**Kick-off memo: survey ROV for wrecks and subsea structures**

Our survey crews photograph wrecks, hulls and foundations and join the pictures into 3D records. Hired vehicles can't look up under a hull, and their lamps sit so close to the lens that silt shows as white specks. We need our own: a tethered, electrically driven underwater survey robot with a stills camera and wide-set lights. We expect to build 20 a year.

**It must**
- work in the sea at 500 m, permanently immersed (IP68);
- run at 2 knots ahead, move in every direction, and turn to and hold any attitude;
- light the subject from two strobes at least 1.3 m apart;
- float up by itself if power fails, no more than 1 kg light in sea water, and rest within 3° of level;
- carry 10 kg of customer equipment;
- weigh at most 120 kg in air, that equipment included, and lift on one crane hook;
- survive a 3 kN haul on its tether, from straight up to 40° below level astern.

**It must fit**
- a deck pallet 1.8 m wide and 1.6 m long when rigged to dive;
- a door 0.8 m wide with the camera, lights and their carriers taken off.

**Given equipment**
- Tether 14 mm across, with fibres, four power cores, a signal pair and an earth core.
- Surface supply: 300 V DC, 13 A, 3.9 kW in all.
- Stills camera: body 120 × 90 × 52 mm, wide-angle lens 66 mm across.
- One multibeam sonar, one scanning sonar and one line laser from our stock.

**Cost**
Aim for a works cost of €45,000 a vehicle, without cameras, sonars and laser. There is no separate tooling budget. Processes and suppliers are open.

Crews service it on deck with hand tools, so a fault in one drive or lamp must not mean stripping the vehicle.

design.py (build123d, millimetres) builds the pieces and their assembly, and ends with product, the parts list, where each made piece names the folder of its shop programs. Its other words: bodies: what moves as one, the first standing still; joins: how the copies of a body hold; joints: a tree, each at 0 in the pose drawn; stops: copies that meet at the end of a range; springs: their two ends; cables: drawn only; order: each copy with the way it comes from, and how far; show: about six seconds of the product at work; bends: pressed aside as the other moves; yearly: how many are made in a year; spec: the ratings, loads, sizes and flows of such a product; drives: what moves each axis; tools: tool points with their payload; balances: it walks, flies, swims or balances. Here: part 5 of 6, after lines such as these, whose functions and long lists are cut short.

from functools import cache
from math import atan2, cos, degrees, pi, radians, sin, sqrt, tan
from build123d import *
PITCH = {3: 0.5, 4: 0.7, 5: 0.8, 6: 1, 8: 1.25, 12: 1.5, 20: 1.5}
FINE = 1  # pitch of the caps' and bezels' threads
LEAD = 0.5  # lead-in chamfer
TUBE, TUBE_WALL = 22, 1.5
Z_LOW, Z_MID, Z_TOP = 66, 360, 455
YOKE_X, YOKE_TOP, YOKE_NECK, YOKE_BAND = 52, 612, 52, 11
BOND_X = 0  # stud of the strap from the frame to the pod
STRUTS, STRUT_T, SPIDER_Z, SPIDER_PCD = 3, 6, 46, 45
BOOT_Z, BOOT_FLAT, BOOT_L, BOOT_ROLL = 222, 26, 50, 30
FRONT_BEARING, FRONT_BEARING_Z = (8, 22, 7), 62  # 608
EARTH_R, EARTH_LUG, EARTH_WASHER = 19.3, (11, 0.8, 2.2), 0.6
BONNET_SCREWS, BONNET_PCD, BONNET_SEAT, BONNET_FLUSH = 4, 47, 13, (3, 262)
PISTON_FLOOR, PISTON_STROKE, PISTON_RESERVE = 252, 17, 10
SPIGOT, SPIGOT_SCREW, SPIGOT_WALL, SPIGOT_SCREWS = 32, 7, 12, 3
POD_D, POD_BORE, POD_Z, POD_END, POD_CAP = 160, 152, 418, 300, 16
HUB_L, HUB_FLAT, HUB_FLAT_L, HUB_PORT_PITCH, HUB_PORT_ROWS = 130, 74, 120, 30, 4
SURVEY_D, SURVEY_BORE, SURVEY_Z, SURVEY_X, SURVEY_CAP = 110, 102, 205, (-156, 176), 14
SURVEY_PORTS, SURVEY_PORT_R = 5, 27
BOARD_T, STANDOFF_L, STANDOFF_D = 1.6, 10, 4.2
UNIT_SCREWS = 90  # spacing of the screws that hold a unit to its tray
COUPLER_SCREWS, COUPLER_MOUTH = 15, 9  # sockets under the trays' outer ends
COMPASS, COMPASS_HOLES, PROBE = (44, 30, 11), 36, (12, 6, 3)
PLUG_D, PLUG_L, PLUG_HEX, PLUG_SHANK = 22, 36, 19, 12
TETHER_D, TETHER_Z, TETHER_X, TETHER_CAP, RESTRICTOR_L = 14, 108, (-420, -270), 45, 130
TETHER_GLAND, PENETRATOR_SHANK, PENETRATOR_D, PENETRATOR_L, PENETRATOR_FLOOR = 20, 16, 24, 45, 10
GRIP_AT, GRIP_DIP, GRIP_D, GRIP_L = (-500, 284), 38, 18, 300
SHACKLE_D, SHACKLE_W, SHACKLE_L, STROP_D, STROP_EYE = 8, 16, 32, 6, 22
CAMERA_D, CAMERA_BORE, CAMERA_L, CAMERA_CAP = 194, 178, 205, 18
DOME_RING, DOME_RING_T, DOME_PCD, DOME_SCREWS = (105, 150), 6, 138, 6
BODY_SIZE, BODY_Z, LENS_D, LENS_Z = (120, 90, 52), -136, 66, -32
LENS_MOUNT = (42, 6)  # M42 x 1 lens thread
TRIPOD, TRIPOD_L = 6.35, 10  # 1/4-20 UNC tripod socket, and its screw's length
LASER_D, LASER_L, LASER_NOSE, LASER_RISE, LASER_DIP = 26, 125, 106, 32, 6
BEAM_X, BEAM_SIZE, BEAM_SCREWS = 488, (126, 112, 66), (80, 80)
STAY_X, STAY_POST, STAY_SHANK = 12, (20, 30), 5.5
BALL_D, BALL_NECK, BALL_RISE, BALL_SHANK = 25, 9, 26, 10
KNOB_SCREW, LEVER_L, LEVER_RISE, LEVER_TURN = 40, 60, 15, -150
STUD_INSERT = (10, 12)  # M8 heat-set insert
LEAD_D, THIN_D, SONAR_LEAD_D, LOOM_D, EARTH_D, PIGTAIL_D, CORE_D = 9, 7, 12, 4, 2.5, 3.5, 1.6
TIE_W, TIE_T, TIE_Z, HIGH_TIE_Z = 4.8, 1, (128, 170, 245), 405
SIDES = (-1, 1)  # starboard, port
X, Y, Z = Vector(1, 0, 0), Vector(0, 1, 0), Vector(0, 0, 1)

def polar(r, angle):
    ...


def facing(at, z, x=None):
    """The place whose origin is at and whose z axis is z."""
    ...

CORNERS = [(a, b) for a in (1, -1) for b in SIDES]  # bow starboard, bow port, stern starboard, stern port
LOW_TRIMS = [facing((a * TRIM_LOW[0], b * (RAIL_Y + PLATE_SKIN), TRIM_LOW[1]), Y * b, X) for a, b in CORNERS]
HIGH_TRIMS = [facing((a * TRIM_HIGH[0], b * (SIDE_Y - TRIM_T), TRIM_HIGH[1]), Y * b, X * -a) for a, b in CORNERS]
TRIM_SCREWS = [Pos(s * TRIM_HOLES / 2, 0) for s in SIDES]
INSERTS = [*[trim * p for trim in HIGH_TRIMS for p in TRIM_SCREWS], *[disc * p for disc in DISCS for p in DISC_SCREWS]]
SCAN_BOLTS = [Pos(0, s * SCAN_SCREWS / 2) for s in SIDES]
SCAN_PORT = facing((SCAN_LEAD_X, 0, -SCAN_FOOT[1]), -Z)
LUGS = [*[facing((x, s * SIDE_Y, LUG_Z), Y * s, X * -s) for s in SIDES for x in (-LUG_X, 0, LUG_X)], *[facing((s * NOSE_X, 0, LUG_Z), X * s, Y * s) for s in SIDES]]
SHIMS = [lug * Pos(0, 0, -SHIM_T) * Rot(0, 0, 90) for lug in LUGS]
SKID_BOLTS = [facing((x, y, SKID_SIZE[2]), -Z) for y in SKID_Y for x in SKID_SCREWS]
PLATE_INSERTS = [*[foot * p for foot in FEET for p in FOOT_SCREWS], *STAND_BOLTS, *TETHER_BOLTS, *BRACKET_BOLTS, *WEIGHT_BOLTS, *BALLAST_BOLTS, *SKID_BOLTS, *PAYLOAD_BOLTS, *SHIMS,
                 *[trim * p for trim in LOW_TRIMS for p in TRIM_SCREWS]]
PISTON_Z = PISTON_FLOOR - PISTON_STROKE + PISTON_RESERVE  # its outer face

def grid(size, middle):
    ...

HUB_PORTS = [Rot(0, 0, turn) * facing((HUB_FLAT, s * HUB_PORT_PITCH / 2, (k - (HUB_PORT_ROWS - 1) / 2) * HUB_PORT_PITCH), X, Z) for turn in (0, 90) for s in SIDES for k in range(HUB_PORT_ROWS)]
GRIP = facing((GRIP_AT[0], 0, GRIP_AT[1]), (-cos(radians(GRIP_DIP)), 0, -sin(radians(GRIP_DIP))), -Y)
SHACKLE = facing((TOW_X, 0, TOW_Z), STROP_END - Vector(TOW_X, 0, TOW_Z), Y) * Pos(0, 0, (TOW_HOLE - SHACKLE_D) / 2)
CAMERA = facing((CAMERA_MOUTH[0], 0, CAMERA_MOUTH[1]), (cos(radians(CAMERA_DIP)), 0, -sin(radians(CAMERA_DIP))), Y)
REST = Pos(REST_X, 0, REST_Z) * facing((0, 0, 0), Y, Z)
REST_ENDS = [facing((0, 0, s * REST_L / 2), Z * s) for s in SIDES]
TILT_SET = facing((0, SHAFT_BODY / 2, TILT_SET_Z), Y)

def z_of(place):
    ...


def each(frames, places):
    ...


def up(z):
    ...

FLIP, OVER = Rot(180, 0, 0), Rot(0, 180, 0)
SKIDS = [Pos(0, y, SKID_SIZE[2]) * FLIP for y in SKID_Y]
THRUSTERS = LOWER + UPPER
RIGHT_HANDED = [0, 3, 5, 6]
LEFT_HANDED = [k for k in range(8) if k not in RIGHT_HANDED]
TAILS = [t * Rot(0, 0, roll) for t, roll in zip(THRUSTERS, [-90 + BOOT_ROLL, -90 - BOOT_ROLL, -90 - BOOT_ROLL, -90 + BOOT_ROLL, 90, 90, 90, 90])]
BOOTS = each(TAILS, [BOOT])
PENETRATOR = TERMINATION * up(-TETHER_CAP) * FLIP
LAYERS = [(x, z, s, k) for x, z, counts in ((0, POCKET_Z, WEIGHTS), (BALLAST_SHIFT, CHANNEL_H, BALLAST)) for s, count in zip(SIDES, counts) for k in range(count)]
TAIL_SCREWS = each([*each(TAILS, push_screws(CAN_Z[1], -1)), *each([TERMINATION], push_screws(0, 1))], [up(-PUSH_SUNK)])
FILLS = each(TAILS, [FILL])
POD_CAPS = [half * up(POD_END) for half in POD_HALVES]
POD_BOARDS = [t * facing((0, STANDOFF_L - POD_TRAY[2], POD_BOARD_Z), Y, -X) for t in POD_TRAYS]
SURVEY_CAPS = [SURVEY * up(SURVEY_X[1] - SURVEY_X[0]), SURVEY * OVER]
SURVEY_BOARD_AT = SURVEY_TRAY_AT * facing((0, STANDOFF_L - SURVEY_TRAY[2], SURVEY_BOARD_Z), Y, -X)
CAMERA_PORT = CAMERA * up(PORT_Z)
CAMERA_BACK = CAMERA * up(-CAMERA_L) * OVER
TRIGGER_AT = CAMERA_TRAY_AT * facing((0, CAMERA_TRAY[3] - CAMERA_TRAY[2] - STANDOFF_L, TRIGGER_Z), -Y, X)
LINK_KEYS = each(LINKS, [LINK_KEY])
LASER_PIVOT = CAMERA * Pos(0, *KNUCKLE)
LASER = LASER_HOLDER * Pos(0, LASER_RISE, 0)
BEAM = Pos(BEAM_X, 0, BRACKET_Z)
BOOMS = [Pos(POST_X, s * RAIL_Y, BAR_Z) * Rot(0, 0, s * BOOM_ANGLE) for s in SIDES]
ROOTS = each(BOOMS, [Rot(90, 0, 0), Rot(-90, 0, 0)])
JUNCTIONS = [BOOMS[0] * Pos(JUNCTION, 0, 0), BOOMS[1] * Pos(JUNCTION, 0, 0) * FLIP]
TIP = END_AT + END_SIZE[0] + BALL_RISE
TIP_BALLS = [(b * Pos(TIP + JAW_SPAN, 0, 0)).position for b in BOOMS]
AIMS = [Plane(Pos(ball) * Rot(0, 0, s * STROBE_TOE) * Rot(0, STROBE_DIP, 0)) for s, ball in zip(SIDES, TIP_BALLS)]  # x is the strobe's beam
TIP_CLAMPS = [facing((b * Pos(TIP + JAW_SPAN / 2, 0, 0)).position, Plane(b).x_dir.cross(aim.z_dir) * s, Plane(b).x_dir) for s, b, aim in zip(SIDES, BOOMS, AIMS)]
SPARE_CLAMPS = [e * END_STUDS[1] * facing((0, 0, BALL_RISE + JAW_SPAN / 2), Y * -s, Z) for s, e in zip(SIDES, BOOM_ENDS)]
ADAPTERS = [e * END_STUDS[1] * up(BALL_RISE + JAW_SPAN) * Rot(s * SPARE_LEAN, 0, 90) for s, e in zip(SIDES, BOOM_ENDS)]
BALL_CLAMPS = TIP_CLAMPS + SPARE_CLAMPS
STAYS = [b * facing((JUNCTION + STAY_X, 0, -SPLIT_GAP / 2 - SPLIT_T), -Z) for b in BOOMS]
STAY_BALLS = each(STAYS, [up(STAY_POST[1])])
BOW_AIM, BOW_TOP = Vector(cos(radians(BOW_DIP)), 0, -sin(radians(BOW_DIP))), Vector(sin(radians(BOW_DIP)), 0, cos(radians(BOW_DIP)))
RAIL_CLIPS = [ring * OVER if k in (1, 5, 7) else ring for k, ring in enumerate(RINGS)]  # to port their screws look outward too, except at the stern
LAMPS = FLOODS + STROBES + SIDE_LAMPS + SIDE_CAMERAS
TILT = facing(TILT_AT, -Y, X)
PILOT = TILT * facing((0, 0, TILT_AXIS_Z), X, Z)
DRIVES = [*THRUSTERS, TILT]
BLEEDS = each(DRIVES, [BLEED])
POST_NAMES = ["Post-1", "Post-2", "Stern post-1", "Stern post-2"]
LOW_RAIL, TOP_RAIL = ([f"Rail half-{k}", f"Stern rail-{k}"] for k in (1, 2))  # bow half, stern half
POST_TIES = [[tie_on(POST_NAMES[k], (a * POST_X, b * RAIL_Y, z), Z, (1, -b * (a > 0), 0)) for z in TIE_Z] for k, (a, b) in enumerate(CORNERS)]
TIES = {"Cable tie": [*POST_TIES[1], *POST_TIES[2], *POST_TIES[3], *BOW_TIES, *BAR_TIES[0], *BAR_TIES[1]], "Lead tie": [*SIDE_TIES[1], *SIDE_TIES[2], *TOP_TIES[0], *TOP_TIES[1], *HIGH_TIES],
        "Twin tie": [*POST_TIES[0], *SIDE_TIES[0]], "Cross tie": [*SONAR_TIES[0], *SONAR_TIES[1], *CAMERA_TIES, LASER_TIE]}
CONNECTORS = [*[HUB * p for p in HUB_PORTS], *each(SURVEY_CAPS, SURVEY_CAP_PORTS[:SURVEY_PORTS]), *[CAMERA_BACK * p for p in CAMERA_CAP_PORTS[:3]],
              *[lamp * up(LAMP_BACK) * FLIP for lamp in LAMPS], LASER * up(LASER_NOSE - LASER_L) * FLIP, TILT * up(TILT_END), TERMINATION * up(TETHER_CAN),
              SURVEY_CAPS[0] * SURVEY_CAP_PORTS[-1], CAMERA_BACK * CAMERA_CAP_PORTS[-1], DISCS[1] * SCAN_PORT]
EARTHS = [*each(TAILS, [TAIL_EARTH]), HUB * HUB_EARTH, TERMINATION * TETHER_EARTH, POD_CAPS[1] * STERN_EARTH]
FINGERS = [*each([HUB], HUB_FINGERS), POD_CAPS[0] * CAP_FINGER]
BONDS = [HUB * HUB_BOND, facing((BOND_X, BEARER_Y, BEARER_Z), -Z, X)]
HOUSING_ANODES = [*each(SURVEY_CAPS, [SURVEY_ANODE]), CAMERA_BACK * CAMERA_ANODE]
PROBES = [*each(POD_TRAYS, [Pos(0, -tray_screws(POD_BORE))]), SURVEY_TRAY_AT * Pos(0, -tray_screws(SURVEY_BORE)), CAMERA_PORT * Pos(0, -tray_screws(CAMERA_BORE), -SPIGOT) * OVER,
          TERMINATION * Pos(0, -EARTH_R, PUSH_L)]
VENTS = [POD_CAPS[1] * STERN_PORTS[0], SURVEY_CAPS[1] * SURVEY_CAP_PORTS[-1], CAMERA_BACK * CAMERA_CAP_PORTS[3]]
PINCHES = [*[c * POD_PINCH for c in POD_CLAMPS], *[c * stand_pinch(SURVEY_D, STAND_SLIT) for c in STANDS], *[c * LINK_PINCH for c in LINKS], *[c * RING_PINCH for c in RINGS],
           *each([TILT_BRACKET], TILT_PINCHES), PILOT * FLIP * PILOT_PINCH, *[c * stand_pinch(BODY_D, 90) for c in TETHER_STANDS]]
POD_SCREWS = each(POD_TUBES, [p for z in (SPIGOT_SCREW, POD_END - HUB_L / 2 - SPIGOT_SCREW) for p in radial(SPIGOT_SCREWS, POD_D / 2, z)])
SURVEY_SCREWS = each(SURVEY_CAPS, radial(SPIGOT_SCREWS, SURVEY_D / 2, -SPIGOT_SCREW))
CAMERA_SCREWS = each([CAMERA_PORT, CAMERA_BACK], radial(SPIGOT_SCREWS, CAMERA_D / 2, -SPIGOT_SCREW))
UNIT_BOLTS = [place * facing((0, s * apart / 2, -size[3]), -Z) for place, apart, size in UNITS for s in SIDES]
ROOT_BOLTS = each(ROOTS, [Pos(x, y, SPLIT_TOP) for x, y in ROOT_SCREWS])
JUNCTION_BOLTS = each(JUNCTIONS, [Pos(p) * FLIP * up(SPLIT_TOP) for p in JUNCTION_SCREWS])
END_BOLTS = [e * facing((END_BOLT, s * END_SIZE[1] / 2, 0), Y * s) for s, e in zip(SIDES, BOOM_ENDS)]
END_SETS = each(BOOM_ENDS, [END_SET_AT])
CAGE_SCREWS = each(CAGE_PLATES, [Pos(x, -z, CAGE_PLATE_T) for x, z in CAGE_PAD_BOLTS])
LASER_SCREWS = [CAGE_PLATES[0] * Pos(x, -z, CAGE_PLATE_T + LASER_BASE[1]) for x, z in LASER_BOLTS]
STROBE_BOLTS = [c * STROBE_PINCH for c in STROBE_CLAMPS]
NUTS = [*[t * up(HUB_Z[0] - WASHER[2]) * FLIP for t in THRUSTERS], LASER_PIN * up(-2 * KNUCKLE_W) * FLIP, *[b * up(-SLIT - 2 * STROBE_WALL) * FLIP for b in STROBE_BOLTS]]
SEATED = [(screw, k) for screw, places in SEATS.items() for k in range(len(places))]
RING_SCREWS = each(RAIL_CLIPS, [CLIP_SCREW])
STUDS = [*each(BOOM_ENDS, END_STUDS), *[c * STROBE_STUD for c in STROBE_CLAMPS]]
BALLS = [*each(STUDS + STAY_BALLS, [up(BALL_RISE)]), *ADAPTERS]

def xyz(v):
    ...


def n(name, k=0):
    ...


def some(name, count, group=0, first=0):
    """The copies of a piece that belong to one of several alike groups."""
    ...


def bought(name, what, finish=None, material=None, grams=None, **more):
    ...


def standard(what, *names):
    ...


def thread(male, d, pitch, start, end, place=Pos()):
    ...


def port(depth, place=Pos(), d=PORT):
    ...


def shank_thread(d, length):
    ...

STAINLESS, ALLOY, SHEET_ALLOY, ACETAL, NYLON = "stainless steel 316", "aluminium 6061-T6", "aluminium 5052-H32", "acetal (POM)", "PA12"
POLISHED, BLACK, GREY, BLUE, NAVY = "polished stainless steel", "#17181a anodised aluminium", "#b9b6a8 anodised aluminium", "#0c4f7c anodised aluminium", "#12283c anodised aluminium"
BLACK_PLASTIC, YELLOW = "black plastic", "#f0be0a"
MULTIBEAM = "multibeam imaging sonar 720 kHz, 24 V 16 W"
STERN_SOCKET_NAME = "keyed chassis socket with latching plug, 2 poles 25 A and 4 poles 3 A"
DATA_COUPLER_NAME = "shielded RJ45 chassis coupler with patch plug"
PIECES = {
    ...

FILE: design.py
    **bought("Stay post", "thread adapter M6 to M8, 20 x 30", BLACK, ALLOY, 24, threads=[*shank_thread(6, STAY_SHANK), port(BALL_SHANK + 2, up(STAY_POST[1]), 8)]),
    **bought("Stud insert", "knurled heat-set insert M8 x 12", "stainless steel", STAINLESS, 3, threads=[port(STUD_INSERT[1], d=8)]),
    **bought("Lamp adapter", "25 mm ball to YS lamp adapter", BLACK, ALLOY, 55),
    **bought("Clamp knob", "T-knob screw M6 x 40", BLACK_PLASTIC, STAINLESS, 26, threads=shank_thread(6, KNOB_SCREW)),
    **bought("Clamp lever", "clamping lever 60 with screw M6 x 40", BLACK_PLASTIC, STAINLESS, 34, threads=shank_thread(6, KNOB_SCREW)),
    **bought("Sleeve float", "octagonal arm float 60 x 136 of rigid foam, 300 kg/m3, 500 m", BLACK_PLASTIC, "foam", 106),
    **bought("Tape wrap", "PVC tape 50 mm", BLACK_PLASTIC, "PVC", 40, flexible=True),
    **bought("Flood lamp LED", "LED lamp module with driver and thermal fold-back, 24 V 40 W, 4000 lm", "#e8c85a plastic", ALLOY, 60),
    **bought("Strobe LED", "COB LED strobe module with driver and thermal fold-back, 24 V 30 W mean", "#e8c020 plastic", ALLOY, 70),
    **bought("Side lamp LED", "LED lamp module with driver, 24 V 15 W", "#e6e0c8 plastic", ALLOY, 45),
    **bought("Side camera module", "board camera with lens, 24 V 2 W", "dark grey plastic", "ABS", 55),
    **bought("Pilot camera", "subsea colour camera 24 V 3 W, 500 m", BLACK, ALLOY, 240),
    **bought("Laser", "subsea line laser 24 V 1 W, 500 m", "stainless steel", STAINLESS, 260, threads=[port(15, up(LASER_NOSE - LASER_L) * FLIP)]),
    **bought("Dome", "optical glass hemisphere 108 x 6", "clear", "glass", 246),
    **bought("Camera body", "stills camera body with Ethernet, 24 V 8 W", BLACK_PLASTIC, "PC", 650, threads=[thread(False, TRIPOD, 1.27, 0, -8, facing((0, -BODY_SIZE[1] / 2, 0), -Y)),
                                                                                           thread(False, LENS_MOUNT[0], FINE, 0, -LENS_MOUNT[1] - 2, up(BODY_SIZE[2] / 2))]),
    **bought("Lens", "wide-angle lens 16 mm", BLACK_PLASTIC, "PC", 420, threads=[thread(True, LENS_MOUNT[0], FINE, 0, -LENS_MOUNT[1])]),
    **bought("Tripod screw", f"tripod screw 1/4-20 x {TRIPOD_L}", "stainless steel", STAINLESS, 4, threads=[thread(True, TRIPOD, 1.27, 0, -TRIPOD_L)]),
    **{k: v for name, what, grams in (("Fibre switch", "Ethernet switch with fibre converter and two RS-485 ports, 24 V 4 W", 150), ("Survey computer", "fanless recording computer with Ethernet switch, video inputs and RS-485, 24 V 12 W", 420))
       for k, v in bought(name, what, "#46484c anodised aluminium", ALLOY, grams, threads=[thread(False, 3, PITCH[3], 0, 8, Pos(0, s * UNIT_SCREWS / 2)) for s in SIDES]).items()},
    **{k: v for name, what, grams in (("Stern socket", STERN_SOCKET_NAME, 22), ("Ethernet coupler", DATA_COUPLER_NAME, 14))
       for k, v in bought(name, what, BLACK_PLASTIC, "PA6", grams, threads=[thread(False, 3, PITCH[3], 0, 8, Pos(0, s * COUPLER_SCREWS / 2)) for s in SIDES]).items()},
    **bought("Stern plug", STERN_SOCKET_NAME, "grey plastic", "PA6", 12),
    **bought("Ethernet plug", DATA_COUPLER_NAME, "blue plastic", "PC", 3),
    **bought("Converter", "isolated half-brick DC converter 300 V to 24 V 600 W, baseplate cooled", "#46484c anodised aluminium", ALLOY, 110),
    **bought("Compass", "attitude and heading sensor with three-axis compass, 3.3 V I2C", "#46484c anodised aluminium", ALLOY, 25),
    **bought("Leak probe", "self-adhesive leak probe with two contacts", "blue plastic", "PC", 1),
    **bought("Scanning sonar", "scanning sonar 700 kHz, 24 V 4 W", BLACK_PLASTIC, "PC", 320, threads=[*[thread(False, 3, PITCH[3], 0, -10, p) for p in SCAN_BOLTS], port(PLUG_SHANK + 2, SCAN_PORT)]),
    **bought("Multibeam sonar", MULTIBEAM, BLACK, ALLOY, 1350, threads=[thread(False, 6, 1, 0, -14, Pos(*p)) for p in grid(BEAM_SCREWS, 0)]),
    **bought("Sonar bezel", MULTIBEAM, "#1e8cc8 plastic", "TPU", 8),
    **bought("Sonar bumper", MULTIBEAM, "#1e8cc8 plastic", "TPU", 12),
    **bought("Anode", "zinc anode 28 x 14", "zinc", "zinc", 45),
    **bought("Housing anode", "zinc anode 20 x 10", "zinc", "zinc", 15),
    **standard("ISO4762 M3x8", "Board screw", "Unit screw", "Earth screw"),
    **standard("DIN6798 toothed lock washer M3", "Earth lock washer"),
    **standard("DIN6798 toothed lock washer M5", "Bond lock washer"),
    **standard("DIN6799 5", "Stem clip"),
    **standard("ISO4762 M4x12", "Housing anode screw", "Tray screw"),
    **standard("ISO4762 M5x10", "Bond screw", "Link key screw"),
    **standard("ISO4762 M3x12", "Gearmotor screw"),
    **standard("ISO4762 M3x16", "Driver screw", "Compass screw"),
    **standard("ISO4762 M3x20", "Nozzle screw", "Converter screw", "Bonnet screw"),
    **standard("ISO4762 M5x20", "Cradle screw", "Saddle screw"),
    **standard("ISO4762 M5x25", "Pinch screw"),
    **standard("ISO4762 M5x30", "Laser base screw", "Root screw", "Junction screw"),
    **standard("ISO4762 M5x45", "End bolt"),
    **standard("ISO4762 M6x16", "Anode screw"),
    **standard("ISO4762 M6x20", "Foot screw", "Multibeam screw"),
    **standard("ISO4762 M6x25", "Stand screw", "Strobe bolt"),
    **standard("ISO4762 M6x30", "Pod clamp screw", "Laser pivot screw", "Link bolt"),
    **standard("ISO4762 M6x45", "Cage bolt"),
    **standard("ISO4762 M6x55", "Bracket bolt"),
    **standard("ISO4762 M6x90", "Float bolt"),
    **standard("ISO10642 M3x8", "Tail screw"),
    **standard("ISO10642 M3x12", "Sonar screw"),
    **standard("ISO10642 M4x10", "Pod screw", "Survey pod screw"),
    **standard("ISO10642 M4x14", "Dome screw", "Camera screw"),
    **standard("ISO10642 M5x20", "Rest screw"),
    **standard("ISO10642 M6x25", "Trim screw", "Disc screw", "Cage screw", "Skid screw"),
    **standard("ISO7380 M6x12", "Ring screw", "Rest end screw"),
    **standard("ISO7380 M6x20", "Lug screw", "Sonar base screw", "Ballast screw", "Weight screw"),
    **standard("ISO7089 M6", "Propeller washer", "Seat washer", "Lug shim"),
    **standard("ISO7040 M5", "End nut"),
    **standard("ISO7040 M6", "Lock nut"),
    **standard("ISO2338 3x16", "Drive pin"),
    **standard("ISO2338 3x36", "Guide pin"),
    **standard("ISO4026 M3x3", "Set screw"),
    **standard("ISO4026 M4x6", "End set screw"),
    **standard(f"STANDOFF M3x{STANDOFF_L}", "Standoff"),
}

# ---------------------------------------------------------------- which copy is which
SITES = [f"{level} {end} {side}" for level in ("lower", "upper") for end in ("bow", "stern") for side in ("starboard", "port")]
THRUSTER_NAMES, PISTON_NAMES = [f"{site} propeller" for site in SITES], [f"{site} compensator" for site in SITES]
PROPELLERS = [n("Right propeller", RIGHT_HANDED.index(k)) if k in RIGHT_HANDED else n("Left propeller", LEFT_HANDED.index(k)) for k in range(8)]
SHAFTS = [*some("Propeller shaft", 8), "Tilt shaft-1"]
CANS = [*some("Motor can", 8), "Tilt can-1"]
LAMP_PARTS = [(n(f"{kind} housing", k), n(f"{kind} bezel", k), n(f"{kind} {heart}", k)) for kind, heart, count in (("Flood lamp", "LED", 4), ("Strobe", "LED", 2), ("Side lamp", "LED", 2), ("Side camera", "module", 2)) for k in range(count)]
WINDOWS = [*some("Big window", 6), *some("Small window", 4)]
WINDOW_RINGS = [*some("Big window O-ring", 6), *some("Small window O-ring", 4)]
WINDOW_GASKETS = [*[some("Big window gasket", 2, k) for k in range(6)], *[some("Small window gasket", 2, k) for k in range(4)]]
HUB_PLUGS, SURVEY_PLUG, CAMERA_PLUG = len(HUB_PORTS), len(HUB_PORTS), len(HUB_PORTS) + 2 * SURVEY_PORTS
LAMP_PLUG = CAMERA_PLUG + 3
LASER_PLUG, TILT_PLUG, TETHER_PLUG, POD_DATA_PLUG, CAMERA_DATA_PLUG, SCAN_PLUG = (LAMP_PLUG + len(LAMPS) + k for k in range(6))
RINGED = [LAMP_PARTS[k][0] for k in (0, 1, 2, 3, 6, 7, 8, 9)]
CARRIERS = ["Crossbar-1", "Crossbar-1", *POST_NAMES[2:], *2 * some("Side rail", 2)]
SADDLED = [*some("Cradle", 4), *some("Angled saddle", 4)]
NOSE_SEALS = [*[some("Lip seal", 2, k) for k in range(8)], ["Swivel seal-1"]]


def lamp_copies(k):
    return [*LAMP_PARTS[k], WINDOWS[k], WINDOW_RINGS[k], *WINDOW_GASKETS[k], n("Connector", LAMP_PLUG + k)]


def inner_rings(k):
    return [n("Front bearing inner ring", k), n("Rear bearing inner ring", k)]


BODIES = {
    "frame": ["Lower plate-1"],
    **{name: [SHAFTS[k], n("Thruster rotor", k), *inner_rings(k), PROPELLERS[k], n("Drive pin", k), n("Propeller washer", k), n("Lock nut", k)] for k, name in enumerate(THRUSTER_NAMES)},
    **{name: [n(piece, k) for piece in ("Compensator piston", "Stem clip")] for k, name in enumerate(PISTON_NAMES)},
    "pilot camera": [SHAFTS[8], *inner_rings(8), "Tilt gearmotor shaft-1", "Set screw-1", "Drive pin-9", "Pilot camera holder-1", "Pinch screw-17", "Pilot camera-1"],
    **{f"{side} strobe": [*lamp_copies(4 + k), n("Strobe clamp", k), n("Stud insert", k), n("Strobe bolt", k), n("Lock nut", 9 + k), n("Ball stud", 4 + k), n("Ball O-ring", 4 + k)] for k, side in enumerate(("starboard", "port"))},
    **{f"{side} strobe arm": [n(piece, k) for piece in ("Ball clamp plate", "Tapped clamp plate", "Guide pin", "Clamp spring", "Clamp lever")] for k, side in enumerate(("starboard", "port"))},
    "shackle": ["Shackle-1", "Shackle pin-1"],
    "grip": ["Cable grip-1", "Grip thimble-1"],
    "laser": ["Laser holder-1", "Laser-1", *some("Laser tie", 2), n("Connector", LASER_PLUG)],
}

JOINS = [
    # the frame and the sonar's guard are TIG welded
    *[[*halves, "weld"] for halves in (LOW_RAIL, TOP_RAIL)],
    *[[post, other, "weld"] for k, post in enumerate(POST_NAMES) for other in (LOW_RAIL[k // 2], TOP_RAIL[k // 2], n("Side rail", k % 2))],
    *[[n("Plate lug", k), LOW_RAIL[half], "weld"] for k, half in enumerate((1, 0, 0, 1, 0, 0, 1, 0))],
    *[[n("Bearer", k), rail, "weld"] for k in range(2) for rail in (*TOP_RAIL, "Lifting yoke-1")],
    *[[n("Gusset", k), TOP_RAIL[k // 2], "weld"] for k in range(4)],
    ["Lifting yoke-1", TOP_RAIL[0], "weld"],
    ["Bow eye-1", TOP_RAIL[0], "weld"],
    *[["Tow plate-1", other, "weld"] for other in (TOP_RAIL[1], *some("Bearer", 2), "Tow eye-1")],
    *[["Tow girder-1", other, "weld"] for other in (*TOP_RAIL, *some("Bearer", 2), *some("Gusset", 2, 1), "Tow plate-1", "Tow eye-1")],
    ["Tow eye-1", TOP_RAIL[1], "weld"],
    *[[hoop_, "Sonar base-1", "weld"] for hoop_ in ("Outer hoop-1", "Inner hoop-1")],
    ["Outer hoop-1", "Inner hoop-1", "weld"],
    # epoxy in the foam, retaining compound in the drives, thermal adhesive in the lamps
    *[[insert, "Lower plate-1", "glue"] for insert in some("Float insert", len(PLATE_INSERTS), first=len(INSERTS))],
    ["Drive pin-9", "Pilot camera holder-1", "glue"],
    *[[n("Guide pin", k), n("Tapped clamp plate", k), "glue"] for k in range(4)],
    *[[piece, "Float-1", "glue"] for piece in (*some("Float sleeve", 4), *some("Float insert", len(INSERTS)), *some("Long float block", 2), *some("Short float block", 2))],
    *[[n("Bearing plate", k), CANS[k], "glue"] for k in range(8)],
    *[[n("Leak probe", k), on, "glue"] for k, on in enumerate(("Pod hub-1", "Pod hub-1", "Survey pod cap-2", "Camera port-1", "Termination cap-1"))],
    *[join for k in range(8) for join in ([n("Thruster stator", k), CANS[k], "glue"], [n("Thruster rotor", k), SHAFTS[k], "glue"])],
    # bearing rings are light fits with retaining compound, against shoulders; a propeller's hub shuts its pin in
    *[[ring, SHAFTS[k], "press"] for k in range(9) for ring in (*inner_rings(k), n("Drive pin", k))],
    *[[piece, n("Nose cap", k), "press"] for k in range(9) for piece in (n("Front bearing outer ring", k), *NOSE_SEALS[k])],
    *[[n("Rear bearing outer ring", k), n("Bearing plate", k), "press"] for k in range(9)],
    *[[bush, n("Bearing plate", k), "press"] for k in range(8) for bush in some("Wire bush", 2, k)],  # they grip by ribs
    *[[heart, housing, "glue"] for housing, _, heart in LAMP_PARTS],
    *[[piece, tray_, "press"] for k, tray_ in enumerate(("Pod tray-1", "Pod tray-2", "Camera tray-1", "Survey tray-1")) for piece in some("Standoff", 4, k)],  # self-clinching
    # clips and collars
    *[[clip, held, "clamp"] for k, can in enumerate(CANS[:8]) for clip in some("Hose clip", 2, k) for held in (can, SADDLED[k])],
    *[[tie, held, "tie"] for tie in some("Laser tie", 2) for held in ("Laser-1", "Laser holder-1")],
    *[["Sonar lashing-1", held, "tie"] for held in ("Multibeam sonar-1", "Sonar bracket-1")],
    *[[n("Housing clip", k), n("Side camera housing", k), "clamp"] for k in range(2)],
    *[[n("Pod clamp", k), n("Pod tube", k), "clamp"] for k in range(2)],
    *[[stand_, "Survey pod tube-1", "clamp"] for stand_ in some("Pod stand", 2)],
    *[[stand_, "Termination can-1", "clamp"] for stand_ in some("Termination stand", 2)],
    *[["Tilt bracket-1", held, "clamp"] for held in ("Crossbar-1", "Tilt can-1")],
    *[[half, "Camera tube-1", "clamp"] for half in (*some("Cage cap", 2), *some("Cage saddle", 2))],
    *[[link, "Crossbar-1", "clamp"] for link in some("Camera link", 2)],
    *[[half, tube, "clamp"] for k in range(2) for half in some("Root clamp", 2, k) for tube in (n("Post", k), n("Boom", k))],
    *[[n(half, k), tube, "clamp"] for k in range(2) for half in ("Junction clamp", "Junction cap") for tube in ("Crossbar-1", n("Boom", k))],
    # the two empty lamp arms swivel like the strobes', and each lamp turns about its tube while its clip is slack; they are listed as they are set
    *[[n(plate, 2 + k), ball, "clamp"] for k in range(2) for ball in (n("Ball stud", 2 * k + 1), n("Lamp adapter", k)) for plate in ("Ball clamp plate", "Tapped clamp plate")],
    *[[n("Strobe clamp", k), n(piece, k), how] for k in range(2) for piece, how in (("Strobe housing", "clamp"), ("Stud insert", "press"))],  # the insert is melted in
    *[[n("Lamp ring", k), held, "clamp"] for k, held in enumerate(RINGED)],
    *[join for k, tube in enumerate(CARRIERS) for join in ([n("Rail clip", k), n("Clip liner", k), "clamp"], [n("Clip liner", k), tube, "press"])],  # the clip squeezes its liner on to the tube
    ["Pilot camera holder-1", "Pilot camera-1", "clamp"],
    *[[n(kind, k), tube, "tie"] for kind, ties in TIES.items() for k, (tube, _) in enumerate(ties)],
    *[join for k in range(2) for join in ([n("Sleeve float", k), n("Boom", k), "glue"], [n("Tape wrap", k), n("Sleeve float", k), "glue"], *[[n("Tape wrap", k), n(foam, k), "glue"] for foam in ("Boom float", "Boom slab")])],
]

PISTON_RANGE = [-PISTON_RESERVE, PISTON_STROKE - PISTON_RESERVE]
JOINTS = [
    *[{"name": name, "type": "hinge", "on": "frame", "moves": name, "at": xyz((t * up(FRONT_BEARING_Z)).position), "axis": xyz(z_of(t))} for name, t in zip(THRUSTER_NAMES, THRUSTERS)],
    *[{"name": name, "type": "slide", "on": "frame", "moves": name, "at": xyz((t * up(PISTON_Z)).position), "axis": xyz(z_of(t)), "range": PISTON_RANGE, "holds_by": "load"} for name, t in zip(PISTON_NAMES, TAILS)],
    {"name": "pilot camera tilt", "type": "hinge", "on": "frame", "moves": "pilot camera", "at": xyz(PILOT.position), "axis": [0, 1, 0], "range": [-90, 90]},
    # each ball spins all round on its stud, leans 15 degrees to a jaw, and swings about 190 between the jaws; one of spin and swing is listed for each
    *[{"name": f"{side} strobe swing", "type": "ball", "on": "frame", "moves": f"{side} strobe arm", "at": xyz((BOOMS[k] * Pos(TIP, 0, 0)).position), "axis": xyz(z_of(TIP_CLAMPS[k]) * -SIDES[k]),
       "range": {"tilt": [-15, 15], "lean": [-15, 15], "turn": [-70, 118]}, "holds_by": [n("Ball clamp plate", k), n("Ball stud", 2 * k)]} for k, side in enumerate(("starboard", "port"))],
    *[{"name": f"{side} strobe aim", "type": "ball", "on": f"{side} strobe arm", "moves": f"{side} strobe", "at": xyz(TIP_BALLS[k]), "axis": xyz(AIMS[k].z_dir),
       "range": {"tilt": [-15, 15], "lean": [-15, 15], "turn": [-180, 180]}, "holds_by": [n("Ball clamp plate", k), n("Ball stud", 4 + k)]} for k, side in enumerate(("starboard", "port"))],
    {"name": "shackle", "type": "hinge", "on": "frame", "moves": "shackle", "at": xyz(SHACKLE.position), "axis": [0, 1, 0], "slack": True},
    {"name": "grip's eye", "type": "hinge", "on": "shackle", "moves": "grip", "at": xyz((SHACKLE * up(SHACKLE_L + SHACKLE_D / 2)).position), "axis": [0, 1, 0], "slack": True},
    {"name": "laser pitch", "type": "hinge", "on": "frame", "moves": "laser", "at": xyz(LASER_PIVOT.position), "axis": [0, 1, 0], "range": [-62, 35], "holds_by": ["Laser holder-1", "Laser base-1"]},
]


# ---------------------------------------------------------------- order of assembly
def put(names, way=None, travel=None):
    names = [names] if isinstance(names, str) else list(names)
    return {"put": names, "from": xyz(Vector(way).normalized()), "travel": travel} if way is not None else {"put": names}


def via(name, *moves):
    return {"put": [name], "path": [xyz(m) for m in moves]}


def around(names, how="opened"):
    return [{"put": [name], "in_place": how} for name in ([names] if isinstance(names, str) else names)]


def fit(name, places, travel, pick=None):
    """Each of these copies comes in along the z axis of its place."""
    return [put(n(name, k), z_of(places[k]), travel) for k in (range(len(places)) if pick is None else pick)]


def span(count, group=0, first=0):
    return range(first + group * count, first + (group + 1) * count)


def group(name, *steps):
    return {"group": name, "steps": list(steps)}


def washer(screw, k):
    return n("Seat washer", SEATED.index((screw, k)))


def seated(screw, count, way, travel):
    return [put([washer(screw, k) for k in range(count)], way, travel), put(some(screw, count), way, travel)]


def bearing(which, k, way):
    return put([n(f"{which} bearing outer ring", k), n(f"{which} bearing inner ring", k)], way, 40)


def nose(k):
    aft = z_of(DRIVES[k])
    return group(f"nose {k + 1}", put(n("Nose cap", k)), put(n("Cap O-ring", k), aft, 30), bearing("Front", k, aft))


def on_shaft(k):
    """A sleeve through the seal's bore presses the inner ring on to its journal; the seals come last, over a clean track."""
    ahead = -z_of(DRIVES[k])
    return [put(f"@nose {k + 1}", ahead, 100), *[put(seal, ahead, 60) for seal in (*["Seal backup ring-1"] * (k == 8), *NOSE_SEALS[k])]]


def bearing_plate(k, *more):
    return group(f"plate {k + 1}", put(n("Bearing plate", k)), bearing("Rear", k, -z_of(DRIVES[k])), *more)


def earth(k, travel):
    return [put(n(name, k), z_of(EARTHS[k]), travel) for name in ("Earth lug", "Earth lock washer", "Earth screw")]


def finger(k):
    return [put(name, z_of(FINGERS[k]), 25) for name in (n("Earth finger", k), n("Earth lock washer", len(EARTHS) + k), n("Earth screw", len(EARTHS) + k))]


def bond(k):
    return [put(n(name, k), z_of(BONDS[k]), 12) for name in ("Bond lug", "Bond lock washer", "Bond screw")]


def protect(k):
    return [put(n(name, k), z_of(HOUSING_ANODES[k]), 15) for name in ("Housing anode", "Housing anode screw")]


def thruster(k):
    aft = z_of(THRUSTERS[k])
    return [nose(k), bearing_plate(k, put(some("Wire bush", 2, k), aft, 15)),
            group(f"rotor {k + 1}", put(SHAFTS[k]), put(n("Thruster rotor", k), aft, 80), *on_shaft(k)),
            group(f"piston {k + 1}", put(n("Compensator piston", k)), put(n("Compensator spring", k), aft, 45)),
            group(f"bonnet {k + 1}", put(n("Compensator bonnet", k)), put(f"@piston {k + 1}", -aft, 60), put(n("Stem clip", k), -Plane(TAILS[k]).x_dir, 15), put(n("Rolling diaphragm", k), -aft, 15)),
            group(f"tail {k + 1}", put(n("Tail cap", k)), put(n("Tail O-ring", k), -aft, 20), put(f"@bonnet {k + 1}", aft, 20), put(some("Bonnet screw", BONNET_SCREWS, k), aft, 30),
                  *fit("Fill valve", FILLS, 12, [k]), *fit("Thruster socket", BOOTS, 12, [k]), *earth(k, 12)),
            group(f"thruster {k + 1}", put(CANS[k]), put(f"@plate {k + 1}", -aft, 110), put(n("Thruster stator", k), -aft, 100), put(f"@rotor {k + 1}", -aft, 110),
                  put(n("Motor driver", k), aft, 40), put(some("Driver screw", 2, k), aft, 45), put(f"@tail {k + 1}", aft, 30), *fit("Tail screw", TAIL_SCREWS, 12, span(SPIGOT_SCREWS, k)),
                  *fit("Bleed screw", BLEEDS, 12, [k]), *fit("Fill valve cap", FILLS, 8, [k]),
                  put(n("Drive pin", k), Plane(THRUSTERS[k]).x_dir, 40), put(n("Nozzle", k), -aft, 70), put(some("Nozzle screw", STRUTS, k), -aft, 70), put(PROPELLERS[k], -aft, 50),
                  put(n("Propeller washer", k), -aft, 20), put(n("Lock nut", k), -aft, 20))]


def lamp(k):
    ahead, (housing, bezel_, heart) = z_of(LAMPS[k]), LAMP_PARTS[k]
    return group(f"lamp {k + 1}", put(housing), put(n("Connector", LAMP_PLUG + k), -ahead, 15), put(heart, ahead, 65),
                 *[put(piece, ahead, 20) for piece in (WINDOW_GASKETS[k][0], WINDOW_RINGS[k], WINDOWS[k], WINDOW_GASKETS[k][1])], put(bezel_, ahead, 30))


def hang(k, what, way):
    """The clip goes round its tube, the ring is screwed to it, and the lamp is slid in and pinched."""
    clip = Plane(RAIL_CLIPS[k])
    return [put(n("Clip liner", k), clip.y_dir, 35), *around(n("Rail clip", k)), via(n("Lamp ring", k), clip.z_dir * -45, *([Y * -200] if k == 2 else [])),
            *fit("Ring screw", RING_SCREWS, 20, [k]), put(what, way, 130), *fit("Pinch screw", PINCHES, 28, [6 + k])]


def board_on_tray(name, tray_, k, board, place, *units):
    top = z_of(place)
    return group(name, put(tray_), put(some("Standoff", 4, k), -top, 15), *units, put(board, top, 15), put(some("Board screw", 4, k), top, 12))


def sealed(name, cap, rings, place, *more):
    return group(name, put(cap), *[put(ring, -z_of(place), 40) for ring in rings], *more)


def ball_clamp(k, ball, handle):
    out = z_of(BALL_CLAMPS[k])
    return [put(n("Tapped clamp plate", k), -out, 20), ball, put(n("Guide pin", k), out, 40), put(n("Clamp spring", k), out, 25), put(n("Ball clamp plate", k), out, 20), put(handle, out, 45)]


def at_root(name, j, place, travel, k):
    """From inboard, a part of a boom's root comes over the crossbar."""
    inboard = z_of(place).X > 0
    return via(n(name, j), z_of(place) * travel, *([Z * 65, Plane(BOOMS[k]).x_dir * 300] if inboard else []))


def boom_outfit(k):
    along = Plane(BOOMS[k]).x_dir
    return [put(n("Sleeve float", k), along, 180), put(n("Boom end", k), along, 40), *fit("End bolt", END_BOLTS, 50, [k]), put(n("End nut", k), -z_of(END_BOLTS[k]), 20),
            *fit("End set screw", END_SETS, 15, [k]), put(n("Boom float", k), Z, 40), *around(n("Tape wrap", k), "wound"), put(n("Boom slab", k), Z, 100), *fit("Ball stud", STUDS, 15, span(2, k)),
            *fit("Stay post", STAYS, 10, [k]), *fit("Stay ball", STAY_BALLS, 15, [k]), *fit("Ball O-ring", BALLS, 15, [*span(2, k), 6 + k]),
            group(f"adapter {k + 1}", put(n("Lamp adapter", k)), put(n("Ball O-ring", 8 + k), -z_of(ADAPTERS[k]), 15)),
            *ball_clamp(2 + k, put(f"@adapter {k + 1}", z_of(SPARE_CLAMPS[k]), 30), n("Clamp knob", k)),
            group(f"strobe {k + 1}", put(n("Strobe clamp", k)), *fit("Stud insert", STUDS[4:], 15, [k]), *fit("Ball stud", STUDS, 15, [4 + k]), *fit("Ball O-ring", BALLS, 15, [4 + k]),
                  put(f"@lamp {5 + k}", AIMS[k].x_dir, 130), *fit("Strobe bolt", STROBE_BOLTS, 30, [k]), *fit("Lock nut", NUTS, 15, [9 + k])),
            *ball_clamp(k, via(f"@strobe {k + 1}", z_of(TIP_CLAMPS[k]) * 8, along * 120), n("Clamp lever", k))]


AHEAD, CAMERA_TOP = z_of(CAMERA), Plane(CAMERA).y_dir
ORDER = [
    # 1. the welded frame
    put(LOW_RAIL[0]), put(LOW_RAIL[1], -X, 30), put(POST_NAMES[:2], Z, 30), put(some("Side rail", 2), -X, 30), put(POST_NAMES[2:], Z, 330), *[put(half, Z, 30) for half in TOP_RAIL],
    put(some("Plate lug", 8), -Z, 30), put(some("Bearer", 2), Z, 30), put(some("Gusset", 4), Z, 30),
    {**put("Lifting yoke-1", Z, 40), "turn": {"at": [YOKE_X, 0, Z_TOP], "axis": [0, 0, 1], "angle": 20}}, put("Tow plate-1", Z, 30), put("Tow eye-1", Z, 30), put("Tow girder-1", Z, 60), put("Bow eye-1", X, 20),
    put(some("Anode", 2), -Z, 20), put(some("Anode screw", 2), -Z, 25), *bond(1), put(some("Angled saddle", 4), -Z, 40), put(some("Saddle screw", 8), Z, 30),
    # 2. the main pod, from its hub outward: both trays are wired in the open, then come the tubes, and each cap is plugged in at its mouth
    board_on_tray("bow tray", "Pod tray-1", 0, "Controller board-1", POD_BOARDS[0], put("Fibre switch-1", -Z, 30), *fit("Unit screw", UNIT_BOLTS, 15, span(2))),
    board_on_tray("stern tray", "Pod tray-2", 1, "Power board-1", POD_BOARDS[1], put("Stern socket-1", -Z, 30), *fit("Unit screw", UNIT_BOLTS, 15, span(2, 2))),
    sealed("bow cap", "Pod bow cap-1", some("Pod O-ring", 2, 2), POD_CAPS[0], put("Compass-1", -X, 35), put(some("Compass screw", 2), -X, 40), *finger(2)),
    sealed("stern cap", "Pod stern cap-1", some("Pod O-ring", 2, 3), POD_CAPS[1], put("Depth sensor-1", -X, 15), put("Vent plug-1", -X, 15), put("Converter-1", X, 35), put(some("Converter screw", 4), X, 40), *earth(10, 40)),
    group("main pod", put("Pod hub-1"), *earth(8, 12), *bond(0), *fit("Leak probe", PROBES, 10, span(2)), *fit("Connector", CONNECTORS, 15, span(HUB_PLUGS)),
          *[step for k, (end, way) in enumerate((("bow", X), ("stern", -X))) for step in (
              *[put(ring, way, 40) for ring in some("Pod O-ring", 2, k)], *finger(k), put(f"@{end} tray", way, 20), put(some("Tray screw", 2, k), way, 180))],
          put("Pod tube-1", X, 240), put("Pod tube-2", -X, 240), put("@bow cap", X, 60), put("Stern plug-1", -X, 70), put("@stern cap", -X, 40), *fit("Pod screw", POD_SCREWS, 20),
          put("Pod clamp-1", X, 80), put("Pod clamp-2", -X, 80), *fit("Pinch screw", PINCHES, 30, span(2))),
    put("@main pod", -Z, 520), *seated("Pod clamp screw", 4, -Z, 35),
    # 3. the float, and the upper thrusters down its ducts
    group("sonar guard", put("Sonar base-1"), put("Inner hoop-1", Z, 10), put("Outer hoop-1", Z, 75), put("Scanning sonar-1", -Z, 65), put(some("Sonar screw", 2), Z, 80), *fit("Connector", CONNECTORS, 15, [SCAN_PLUG])),
    group("float", put("Float-1"), put([*some("Long float block", 2), *some("Short float block", 2)], -Z, 20), put(some("Float sleeve", 4), Z, 100), *fit("Float insert", INSERTS, 25), *fit("Float trim plate", HIGH_TRIMS, 15),
          *fit("Trim screw", each(HIGH_TRIMS, TRIM_SCREWS), 25), put("Blanking disc-1", Z, 15), put(some("Disc screw", 3), Z, 25), put("@sonar guard", Z, 60), put(some("Sonar base screw", 3), Z, 25)),
    put("@float", Z, 180), put(some("Float bolt", 4), Z, 100),
    *[step for k in range(8) for step in thruster(k)],
    *[step for k in range(4, 8) for step in (put(f"@thruster {k + 1}", -z_of(THRUSTERS[k]), 380), *around(some("Hose clip", 2, k)), *fit("Cable boot", BOOTS, 12, [k]))],
    # 4. the lower plate with the survey pod
    board_on_tray("survey tray", "Survey tray-1", 3, "Survey board-1", SURVEY_BOARD_AT, put("Survey computer-1", Z, 20), *fit("Unit screw", UNIT_BOLTS, 15, span(2, 1)),
                  put("Ethernet coupler-1", -Z, 20), *fit("Unit screw", UNIT_BOLTS, 15, span(2, 3))),
    *[sealed(f"survey cap {k + 1}", n("Survey pod cap", k), some("Survey pod O-ring", 2, k), SURVEY_CAPS[k], *protect(k), *fit("Connector", CONNECTORS, 15, span(SURVEY_PORTS, k, SURVEY_PLUG)),
             *([put("Vent plug-2", -X, 15), put("Leak probe-3", X, 10), put("@survey tray", X, 20), put(some("Tray screw", 2, 2), X, 280)] if k else fit("Connector", CONNECTORS, 15, [POD_DATA_PLUG]))) for k in range(2)],
    group("survey pod", put("Survey pod tube-1"), put("@survey cap 2", -X, 310), put("Ethernet plug-1", X, 60), put("@survey cap 1", X, 40), *fit("Survey pod screw", SURVEY_SCREWS, 20),
          put("Pod stand-1", -X, 120), put("Pod stand-2", X, 140), *fit("Pinch screw", PINCHES, 30, [2, 3])),
    group("lower plate", put("Lower plate-1"), *fit("Float insert", INSERTS + PLATE_INSERTS, 50, span(len(PLATE_INSERTS), first=len(INSERTS))),
          put(some("Skid", len(SKIDS)), -Z, 15), put(some("Skid screw", len(SKID_BOLTS)), -Z, 30),
          *[put(weight, -Z, 30) for weight in some("Trim weight", len(LAYERS))], put(some("Weight screw", 4), -Z, 45), put(some("Ballast screw", 4), -Z, 45),
          put(some("Pedestal", 4), Z, 20), *seated("Foot screw", 12, Z, 80), put(some("Cradle", 4), Z, 20),
          put(some("Cradle screw", 8), Z, 45), put("@survey pod", Z, 20), *seated("Stand screw", 4, Z, 30), put(some("Bracket spacer", 4), Z, 20)),
    put("@lower plate", -Z, 320), put(some("Lug shim", len(SHIMS)), -Z, 40), *fit("Lug screw", LUGS, 25), *fit("Trim plate", LOW_TRIMS, 20), *fit("Trim screw", each(HIGH_TRIMS + LOW_TRIMS, TRIM_SCREWS), 25, span(8, 1)),
    # 5. tether termination and lower thrusters
    group("termination can", put("Termination can-1"), put(n("Connector", TETHER_PLUG), X, 15), put("Termination vent screw-1", X, 45)),
    group("termination", put("Termination cap-1"), put("Tail O-ring-9", X, 20), *earth(9, 12), put("Leak probe-5", X, 10), put(["Tether penetrator-1", "Bend restrictor-1"], -X, 20),
          put("@termination can", X, 40), *fit("Tail screw", TAIL_SCREWS, 12, span(SPIGOT_SCREWS, 8)), put("Termination stand-1", -X, 260), put("Termination stand-2", X, 70), *fit("Pinch screw", PINCHES, 28, [17, 18])),
    via("@termination", Z * 30, X * -220), *[via(piece, Z * 45, X * -220) for k in span(4, 1) for piece in (washer("Stand screw", k), n("Stand screw", k))],
    *[step for k, (a, b) in enumerate(CORNERS) for step in (via(f"@thruster {k + 1}", Z * (60 if a > 0 else 20), *([Y * -35 * b] if a > 0 else []), X * 500 * a), *around(some("Hose clip", 2, k)), *fit("Cable boot", BOOTS, 12, [k]))],
    # 6. lamps and cameras on the frame, the multibeam sonar
    *[lamp(k) for k in range(len(LAMPS))],
    *[step for k, j in ((2, 2), (3, 3), (4, 6), (5, 7), (6, 8), (7, 9)) for step in hang(k, f"@lamp {j + 1}", z_of(LAMPS[j]))],
    *around(some("Housing clip", 2)),
    group("multibeam", put("Sonar bracket-1"), put("Camera rest-1", Z, 10), put(some("Rest screw", 2), -Z, 25), *fit("Rest end screw", each([REST], REST_ENDS), 15),
          put(["Multibeam sonar-1", "Sonar bezel-1", "Sonar bumper-1"], -Z, 20), put(some("Multibeam screw", 4), Z, 25), *around("Sonar lashing-1", "tied")),
    put("@multibeam", X, 120), *[via(bolt, Z * 57, X * 250) for bolt in some("Bracket bolt", 2)], put(some("Bracket bolt", 2, 1), Z, 58),

    # 7. the survey camera in its cage
    board_on_tray("camera tray", "Camera tray-1", 2, "Trigger board-1", TRIGGER_AT, put("Camera body-1", CAMERA_TOP, 30), put("Tripod screw-1", -CAMERA_TOP, 15), put("Lens-1", AHEAD, 20)),
    sealed("camera port", "Camera port-1", some("Camera O-ring", 2), CAMERA_PORT, put("Leak probe-4", -AHEAD, 10), *[put(piece, AHEAD, 15) for piece in ("Dome gasket-1", "Dome O-ring-1", "Dome-1")],
           put("Dome cushion-1", AHEAD, 50), put("Dome ring-1", AHEAD, 50), put(some("Dome screw", DOME_SCREWS), AHEAD, 20)),
    sealed("camera back", "Camera cap-1", some("Camera O-ring", 2, 1), CAMERA_BACK, *protect(2), *fit("Vent plug", VENTS, 15, [2]), *fit("Connector", CONNECTORS, 15, [*span(3, 0, CAMERA_PLUG), CAMERA_DATA_PLUG]),
           put("@camera tray", AHEAD, 20), put(some("Tray screw", 2, 3), AHEAD, 90)),
    group("laser", put("Laser holder-1"), put("Laser-1", Plane(LASER).y_dir, 20), *around(some("Laser tie", 2), "tied"), *fit("Connector", CONNECTORS, 15, [LASER_PLUG])),
    group("camera", put("Camera tube-1"), put("@camera port", AHEAD, 90), put("@camera back", -AHEAD, 190), *fit("Camera screw", CAMERA_SCREWS, 20),
          put(some("Cage cap", 2), CAMERA_TOP, 110), put(some("Cage saddle", 2), -CAMERA_TOP, 110), put(some("Cage bolt", 4), CAMERA_TOP, 50),
          put(some("Camera link", 2), -CAMERA_TOP, 20), put(some("Link bolt", 2), -CAMERA_TOP, 35), put("Cage top-1", CAMERA_TOP, 20), put("Cage bottom-1", -CAMERA_TOP, 20), *fit("Cage screw", CAGE_SCREWS, 30),
          put("Laser base-1", CAMERA_TOP, 20), *fit("Laser base screw", LASER_SCREWS, 35), put("@laser", Y, 40), put("Laser pivot screw-1", -Y, 35), *fit("Lock nut", NUTS, 15, [8]),
          put("Crossbar-1", Y, 560), *fit("Link key screw", LINK_KEYS, 15), *fit("Pinch screw", PINCHES, 28, [4, 5]), put("Tilt bracket-1", Y, 300), *fit("Pinch screw", PINCHES, 28, [14])),
    # 8. booms, lamps and strobes
    put("@camera", Vector(1, 0, 0.3), 250),
    *[step for k in range(2) for step in (
        put(n("Boom", k), Plane(BOOMS[k]).x_dir, 220), *[at_root("Root clamp", j, ROOTS[j], 15, k) for j in span(2, k)], *[at_root("Root screw", j, ROOT_BOLTS[j], 31, k) for j in span(4, k)],
        put(n("Junction clamp", k), z_of(JUNCTIONS[k]), 20), put(n("Junction cap", k), -z_of(JUNCTIONS[k]), 20), *fit("Junction screw", JUNCTION_BOLTS, 32, span(4, k)),
        *hang(k, f"@lamp {k + 1}", BOW_AIM), *boom_outfit(k))],
    # 9. the pilot camera on its tilt drive: both bearings are pressed on with the shaft's other end on the anvil, and only then is the gearmotor slid in
    nose(8), bearing_plate(8),
    group("tilt spindle", put("Tilt shaft-1"), *on_shaft(8), put("@plate 9", -Y, 30),
          put(["Tilt gearmotor-1", "Tilt gearmotor shaft-1"], -Y, 40), put(some("Gearmotor screw", 2), -Y, 70), put("Set screw-1", z_of(TILT * TILT_SET), 30)),
    group("tilt drive", put("Tilt can-1"), put(n("Connector", TILT_PLUG), -Y, 15), put("@tilt spindle", Y, 110), *fit("Bleed screw", BLEEDS, 12, [8])),
    put("@tilt drive", Y, 300), *fit("Pinch screw", PINCHES, 28, [15]), put("Pilot camera holder-1", Y, 20), put("Drive pin-9", X, 30), put("Pilot camera-1", X, 120), *fit("Pinch screw", PINCHES, 28, [16]),
    # 10. the harness is plugged in and tied
    *[step for kind, ties in TIES.items() for step in around(some(kind, len(ties)), "tied")],
    group("grip", put("Shackle-1"), {"put": ["Cable grip-1", "Grip thimble-1"], "turn": {"at": xyz((SHACKLE * up(SHACKLE_L - SHACKLE_W / 2)).position), "axis": xyz(Plane(SHACKLE).y_dir), "angle": 90},
                                     "path": [xyz(Y * ((SHACKLE_D - STROP_EYE) / 2 - LEAD)), xyz(z_of(SHACKLE) * -60)]}),
    put("@grip", z_of(SHACKLE), 40), put("Shackle pin-1", Y, 40),
]

# ================================================================ harness
def tip(k):
    return CONNECTORS[k] * up(PLUG_L)


def tail(k):
    """The dry end of a bulkhead connector."""
    return CONNECTORS[k] * up(-PLUG_SHANK) * FLIP


def boot(k):
    return BOOTS[k] * up(BOOT_L)


def lead(d, finish, start, points, end, body="frame"):
    """Out of one face, through points or places, and into another face. body carries the start."""
    way = [start.position, *[p.position if isinstance(p, Location) else Vector(p) for p in points], end.position]
    between = [z_of(p) if isinstance(p, Location) else ((c - b).normalized() + (b - a).normalized()).normalized() for p, a, b, c in zip(points, way, way[1:], way[2:])]
    headings = [z_of(start), *between, -z_of(end)]
    return {"d": d, "finish": finish, "through": [[body if k == 0 else "frame", xyz(p), xyz(h)] for k, (p, h) in enumerate(zip(way, headings))]}


def loom(start, points, end, finish="grey plastic", body="frame", d=LOOM_D):
    """The sleeved cores between a connector and what it feeds."""
    cable = lead(d, finish, start, points, end)
    return {**cable, "through": [[body, *station[1:]] for station in cable["through"]]}


def earth_wire(start, points, screw, d=EARTH_D):
    return loom(start, points, barrel(screw), "green and yellow plastic", d=d)


def barrel(lug):
    return lug * facing((EARTH_LUG[0], 0, EARTH_LUG[2]), X)


def coiled(place, r, z, angle):
    """Stations of a service loop, which lets a cap or module be drawn out and unplugged. z and angle: from, to."""
    steps, hand = round(abs(angle[1] - angle[0]) / 60), 1 if angle[1] > angle[0] else -1
    rise = (z[1] - z[0]) / (2 * pi * r * abs(angle[1] - angle[0]) / 360)
    angles = [angle[0] + (angle[1] - angle[0]) * k / steps for k in range(steps + 1)]
    return [place * facing((*polar(r, a), z[0] + (z[1] - z[0]) * k / steps), (*polar(hand, a + 90), rise)) for k, a in enumerate(angles)]


def off_axis(place, r, z, angle, way=1):
    """The station between a connector on the axis and the start of its loop."""
    return place * facing((*polar(0.6 * r, angle - 70), z), (*polar(1, angle - 30), 0.5 * way))


def side(s, *points):
    return [(x, s * y, z) for x, y, z in points]


def held(tie, way, d=LEAD_D, lane=0):
    """Where a lead passes through a tie."""
    return facing((tie[1] * Pos(lane * LEAD_D / 2, -(TUBE + d) / 2 - TIE_T)).position, way)


def crossing(tie, way):
    return held(tie, way, SONAR_LEAD_D)


def up_post(k, d=THIN_D, lane=0):
    return [held(POST_TIES[k][j], Z, d, lane) for j in (0, -1)]


def sonar_port(s):
    return BEAM * facing((12 - BEAM_SIZE[0] / 2, s * BEAM_SIZE[1] / 2, -16), Y * s)


def on_grip(z):
    return GRIP * up(z)


def hub_plug(s, row, k):
    """Row 0 is the upper one; k counts from the stern."""
    return HUB_PORT_ROWS * (row if s < 0 else 3 - row) + k


def pad(board, at):
    return board * Pos(*at, BOARD_T)


def into_pod(plug, board, at):
    """From a hub connector over the tray's flange, down on to its terminal."""
    start, end = tail(plug), pad(board, at)
    way = X if end.position.X > 0 else -X
    return loom(start, [(start * up(28)).position + way * 6, facing((end.position.X - 26 * way.X, end.position.Y, POD_Z + 18), way)], end)


def over_computer(k, at):
    """From a rear connector of the survey pod along the top of the computer, and down on to the Survey board."""
    end = pad(SURVEY_BOARD_AT, at)
    return loom(tail(REAR + k), [facing((x, 0.7 * end.position.Y, SURVEY_Z + 26), X) for x in (SURVEY_X[0] + SPIGOT + 18, end.position.X - 30)], end)


def turned_back(plug, at, rise):
    """From a front connector of the survey pod aft over its outlet and back, so that it is plugged with the cap off."""
    end = pad(SURVEY_BOARD_AT, at)
    x, y, z = end.position
    return loom(tail(plug), [facing((x + 4, y, z + rise), -X), facing((x - 44, y, z + rise - 11), -Z), facing((x - 32, y, z + rise - 22), X)], end, d=PIGTAIL_D)


def probe_lead(k, points, end):
    return loom(PROBES[k] * up(PROBE[2]), points, end, "blue plastic", d=CORE_D)


def under_tray(x):
    """Down behind the camera's tray, and forward under it."""
    return [CAMERA * facing((x, -40, 14 - CAMERA_L), -Y), CAMERA * Pos(x, -75, SPIGOT + 14 - CAMERA_L)]


def unit_end(place, size, way, across=0):
    return place * facing((across, way * size[1] / 2, size[2] / 2), Y * way)


BLUE_LEAD, BLACK_LEAD, YELLOW_LEAD = "#1566c8 rubber", "black rubber", "#f0b90a rubber"
CONTROLLER, POWER = POD_BOARDS
THRUSTER_PLUGS = [hub_plug(s, row, k) for row in (1, 0) for k in (3, 0) for s in SIDES]
BOW_LAMP_PLUGS, STERN_LAMP_PLUGS = [hub_plug(s, 0, 2) for s in SIDES], [hub_plug(s, 0, 1) for s in SIDES]
(SUPPLY_PLUG, LINK_PLUG), (SONAR_PLUG, PILOT_PLUG) = [hub_plug(s, 1, 1) for s in SIDES], [hub_plug(s, 1, 2) for s in SIDES]
FRONT, REAR = SURVEY_PLUG, SURVEY_PLUG + SURVEY_PORTS
TETHER_PINS = PENETRATOR * up(-PENETRATOR_SHANK) * FLIP
TETHER_END = facing((GRIP_AT[0] - 480, -70, TETHER_D / 2), (1, 1, 0))
LASER_SPLICE = [facing((548, -6, 510), (-9, -2, -4)), facing((470, -23, 475), (-9, -2, -4))]

# Rails
#   300 V DC, 13 A: from the surface unit down the tether (5 x 2.5 mm2), termination can, link lead, hub, Power board. The stop button and the
#     insulation monitor are in the surface unit and open its contactor; a motor driver also stops when its commands cease.
#     When the supply goes, the Power board dumps its own and the drivers' capacitors: every pin is under 60 V within a second.
#   Earth: the tether's fifth core goes to the termination cap, the hub and the Power board, whose outlets carry it on to each tail cap and to the pod's stern cap.
#     Spring fingers inside the seals bond the pod's tubes and its bow cap.
#     A strap joins hub and frame, so that the frame is earthed and its anodes protect the pod, the termination and the thrusters.
#   24 V, 14 A: Converter (isolated, fused at 3.15 A on the Power board) to the Controller board, and on by the pod link to the Survey board.
#     The stern cap hangs on two plugs at the tube's mouth: 300 V and earth on the Power board, 24 V and the Depth sensor at the Stern socket.
#     With these out, the stern tube draws off the fuses, and the bow half stays sealed.
#   3.3 V: regulators on the Controller, Survey and Trigger boards.
# Loads
#   8 thruster motors, 380 W, 1.3 A (2.6 A peak): each has a Motor driver in its tail and a 4 A cartridge fuse on the Power board; its lead carries 300 V and RS-485.
#     That bus refers to the 300 V return, and ends in an isolated port of the Controller board (bridged only by a 1 megohm bleeder), which keeps the motors' sum under 11.5 A.
#     Each outlet's data pair passes through two PTC thermistors, so a wet plug or a flooded motor takes out that thruster alone.
#     Phases and Hall sensors reach the stator through the two holes in the Bearing plate.
#   4 flood lamps, 1.7 A each: MOSFET outputs of the Controller board, bow and stern lamp leads.
#     The sea cools flood lamps and strobes; on deck, the thermal fold-back in each module holds it under 60 C.
#   Tilt gearmotor with its own driver, 0.2 A: fused outlet, pulse output and analogue input of the Controller board, tilt lead.
#   Scanning sonar: 24 V and RS-485 from the Controller board. Depth sensor and Compass: its I2C plugs. Gyro and accelerometer: on that board.
#   Survey computer, multibeam sonar, side lamps, side cameras, pilot camera, laser and camera link, 5.6 A: fused outlets of the Survey board, which dims
#     the lamps and switches the laser. Video, the multibeam's data and the stills camera's Ethernet lead go to the Survey computer.
#   Stills camera and 2 strobes: Trigger board, fed by the camera link. Leak probes: an input on the board of each housing;
#     the termination's goes up a pilot pair of the tether, and opens the surface unit's contactor.
#   The tether's fibres end at the Fibre switch, whose RS-485 ports serve the Controller board and the sonar.
CABLES = [
    # the tether lies slack between its termination and the grip, and bends on six diameters or more whichever way the grip is pulled
    lead(TETHER_D, YELLOW_LEAD, PENETRATOR * up(PENETRATOR_FLOOR), [PENETRATOR * up(RESTRICTOR_L + 4), facing((-729, 59, 158), (-0.7, 1, 1)), facing((-720, 160, 260), (0.7, 1.2, 0.8)),
                                                                    facing((-608, 240, 343), (1.6, 0.4, 0.5)), facing((-480, 210, 396), (1.1, -0.8, 0.3)), facing((-416, 80, 377), (-0.1, -1, -0.5)), on_grip(-4), on_grip(GRIP_L + 4)], TETHER_END),
    lead(LEAD_D, BLACK_LEAD, tip(TETHER_PLUG), [(-185, -15, 113), (-125, -65, 145), (-65, -105, 215), (-25, -100, 280)], tip(SUPPLY_PLUG)),
    lead(LEAD_D, BLUE_LEAD, tip(REAR), [(-255, 25, 262), (-215, 75, 303), (-80, 115, 285)], tip(LINK_PLUG)),
    lead(LEAD_D, BLACK_LEAD, tip(CAMERA_PLUG + 2), [(378, -18, 408), (335, -16, 372), (305, -10, 275)], tip(FRONT)),
    lead(THIN_D, BLUE_LEAD, tip(CAMERA_DATA_PLUG), [(365, 2, 368), (333, 6, 335), (337, 4, 262), (298, 2, 212)], tip(POD_DATA_PLUG)),
    lead(LOOM_D, "green and yellow rubber", barrel(BONDS[0]), [facing((BOND_X + 30, 90, 434), (0, 1, 2))], barrel(BONDS[1])),
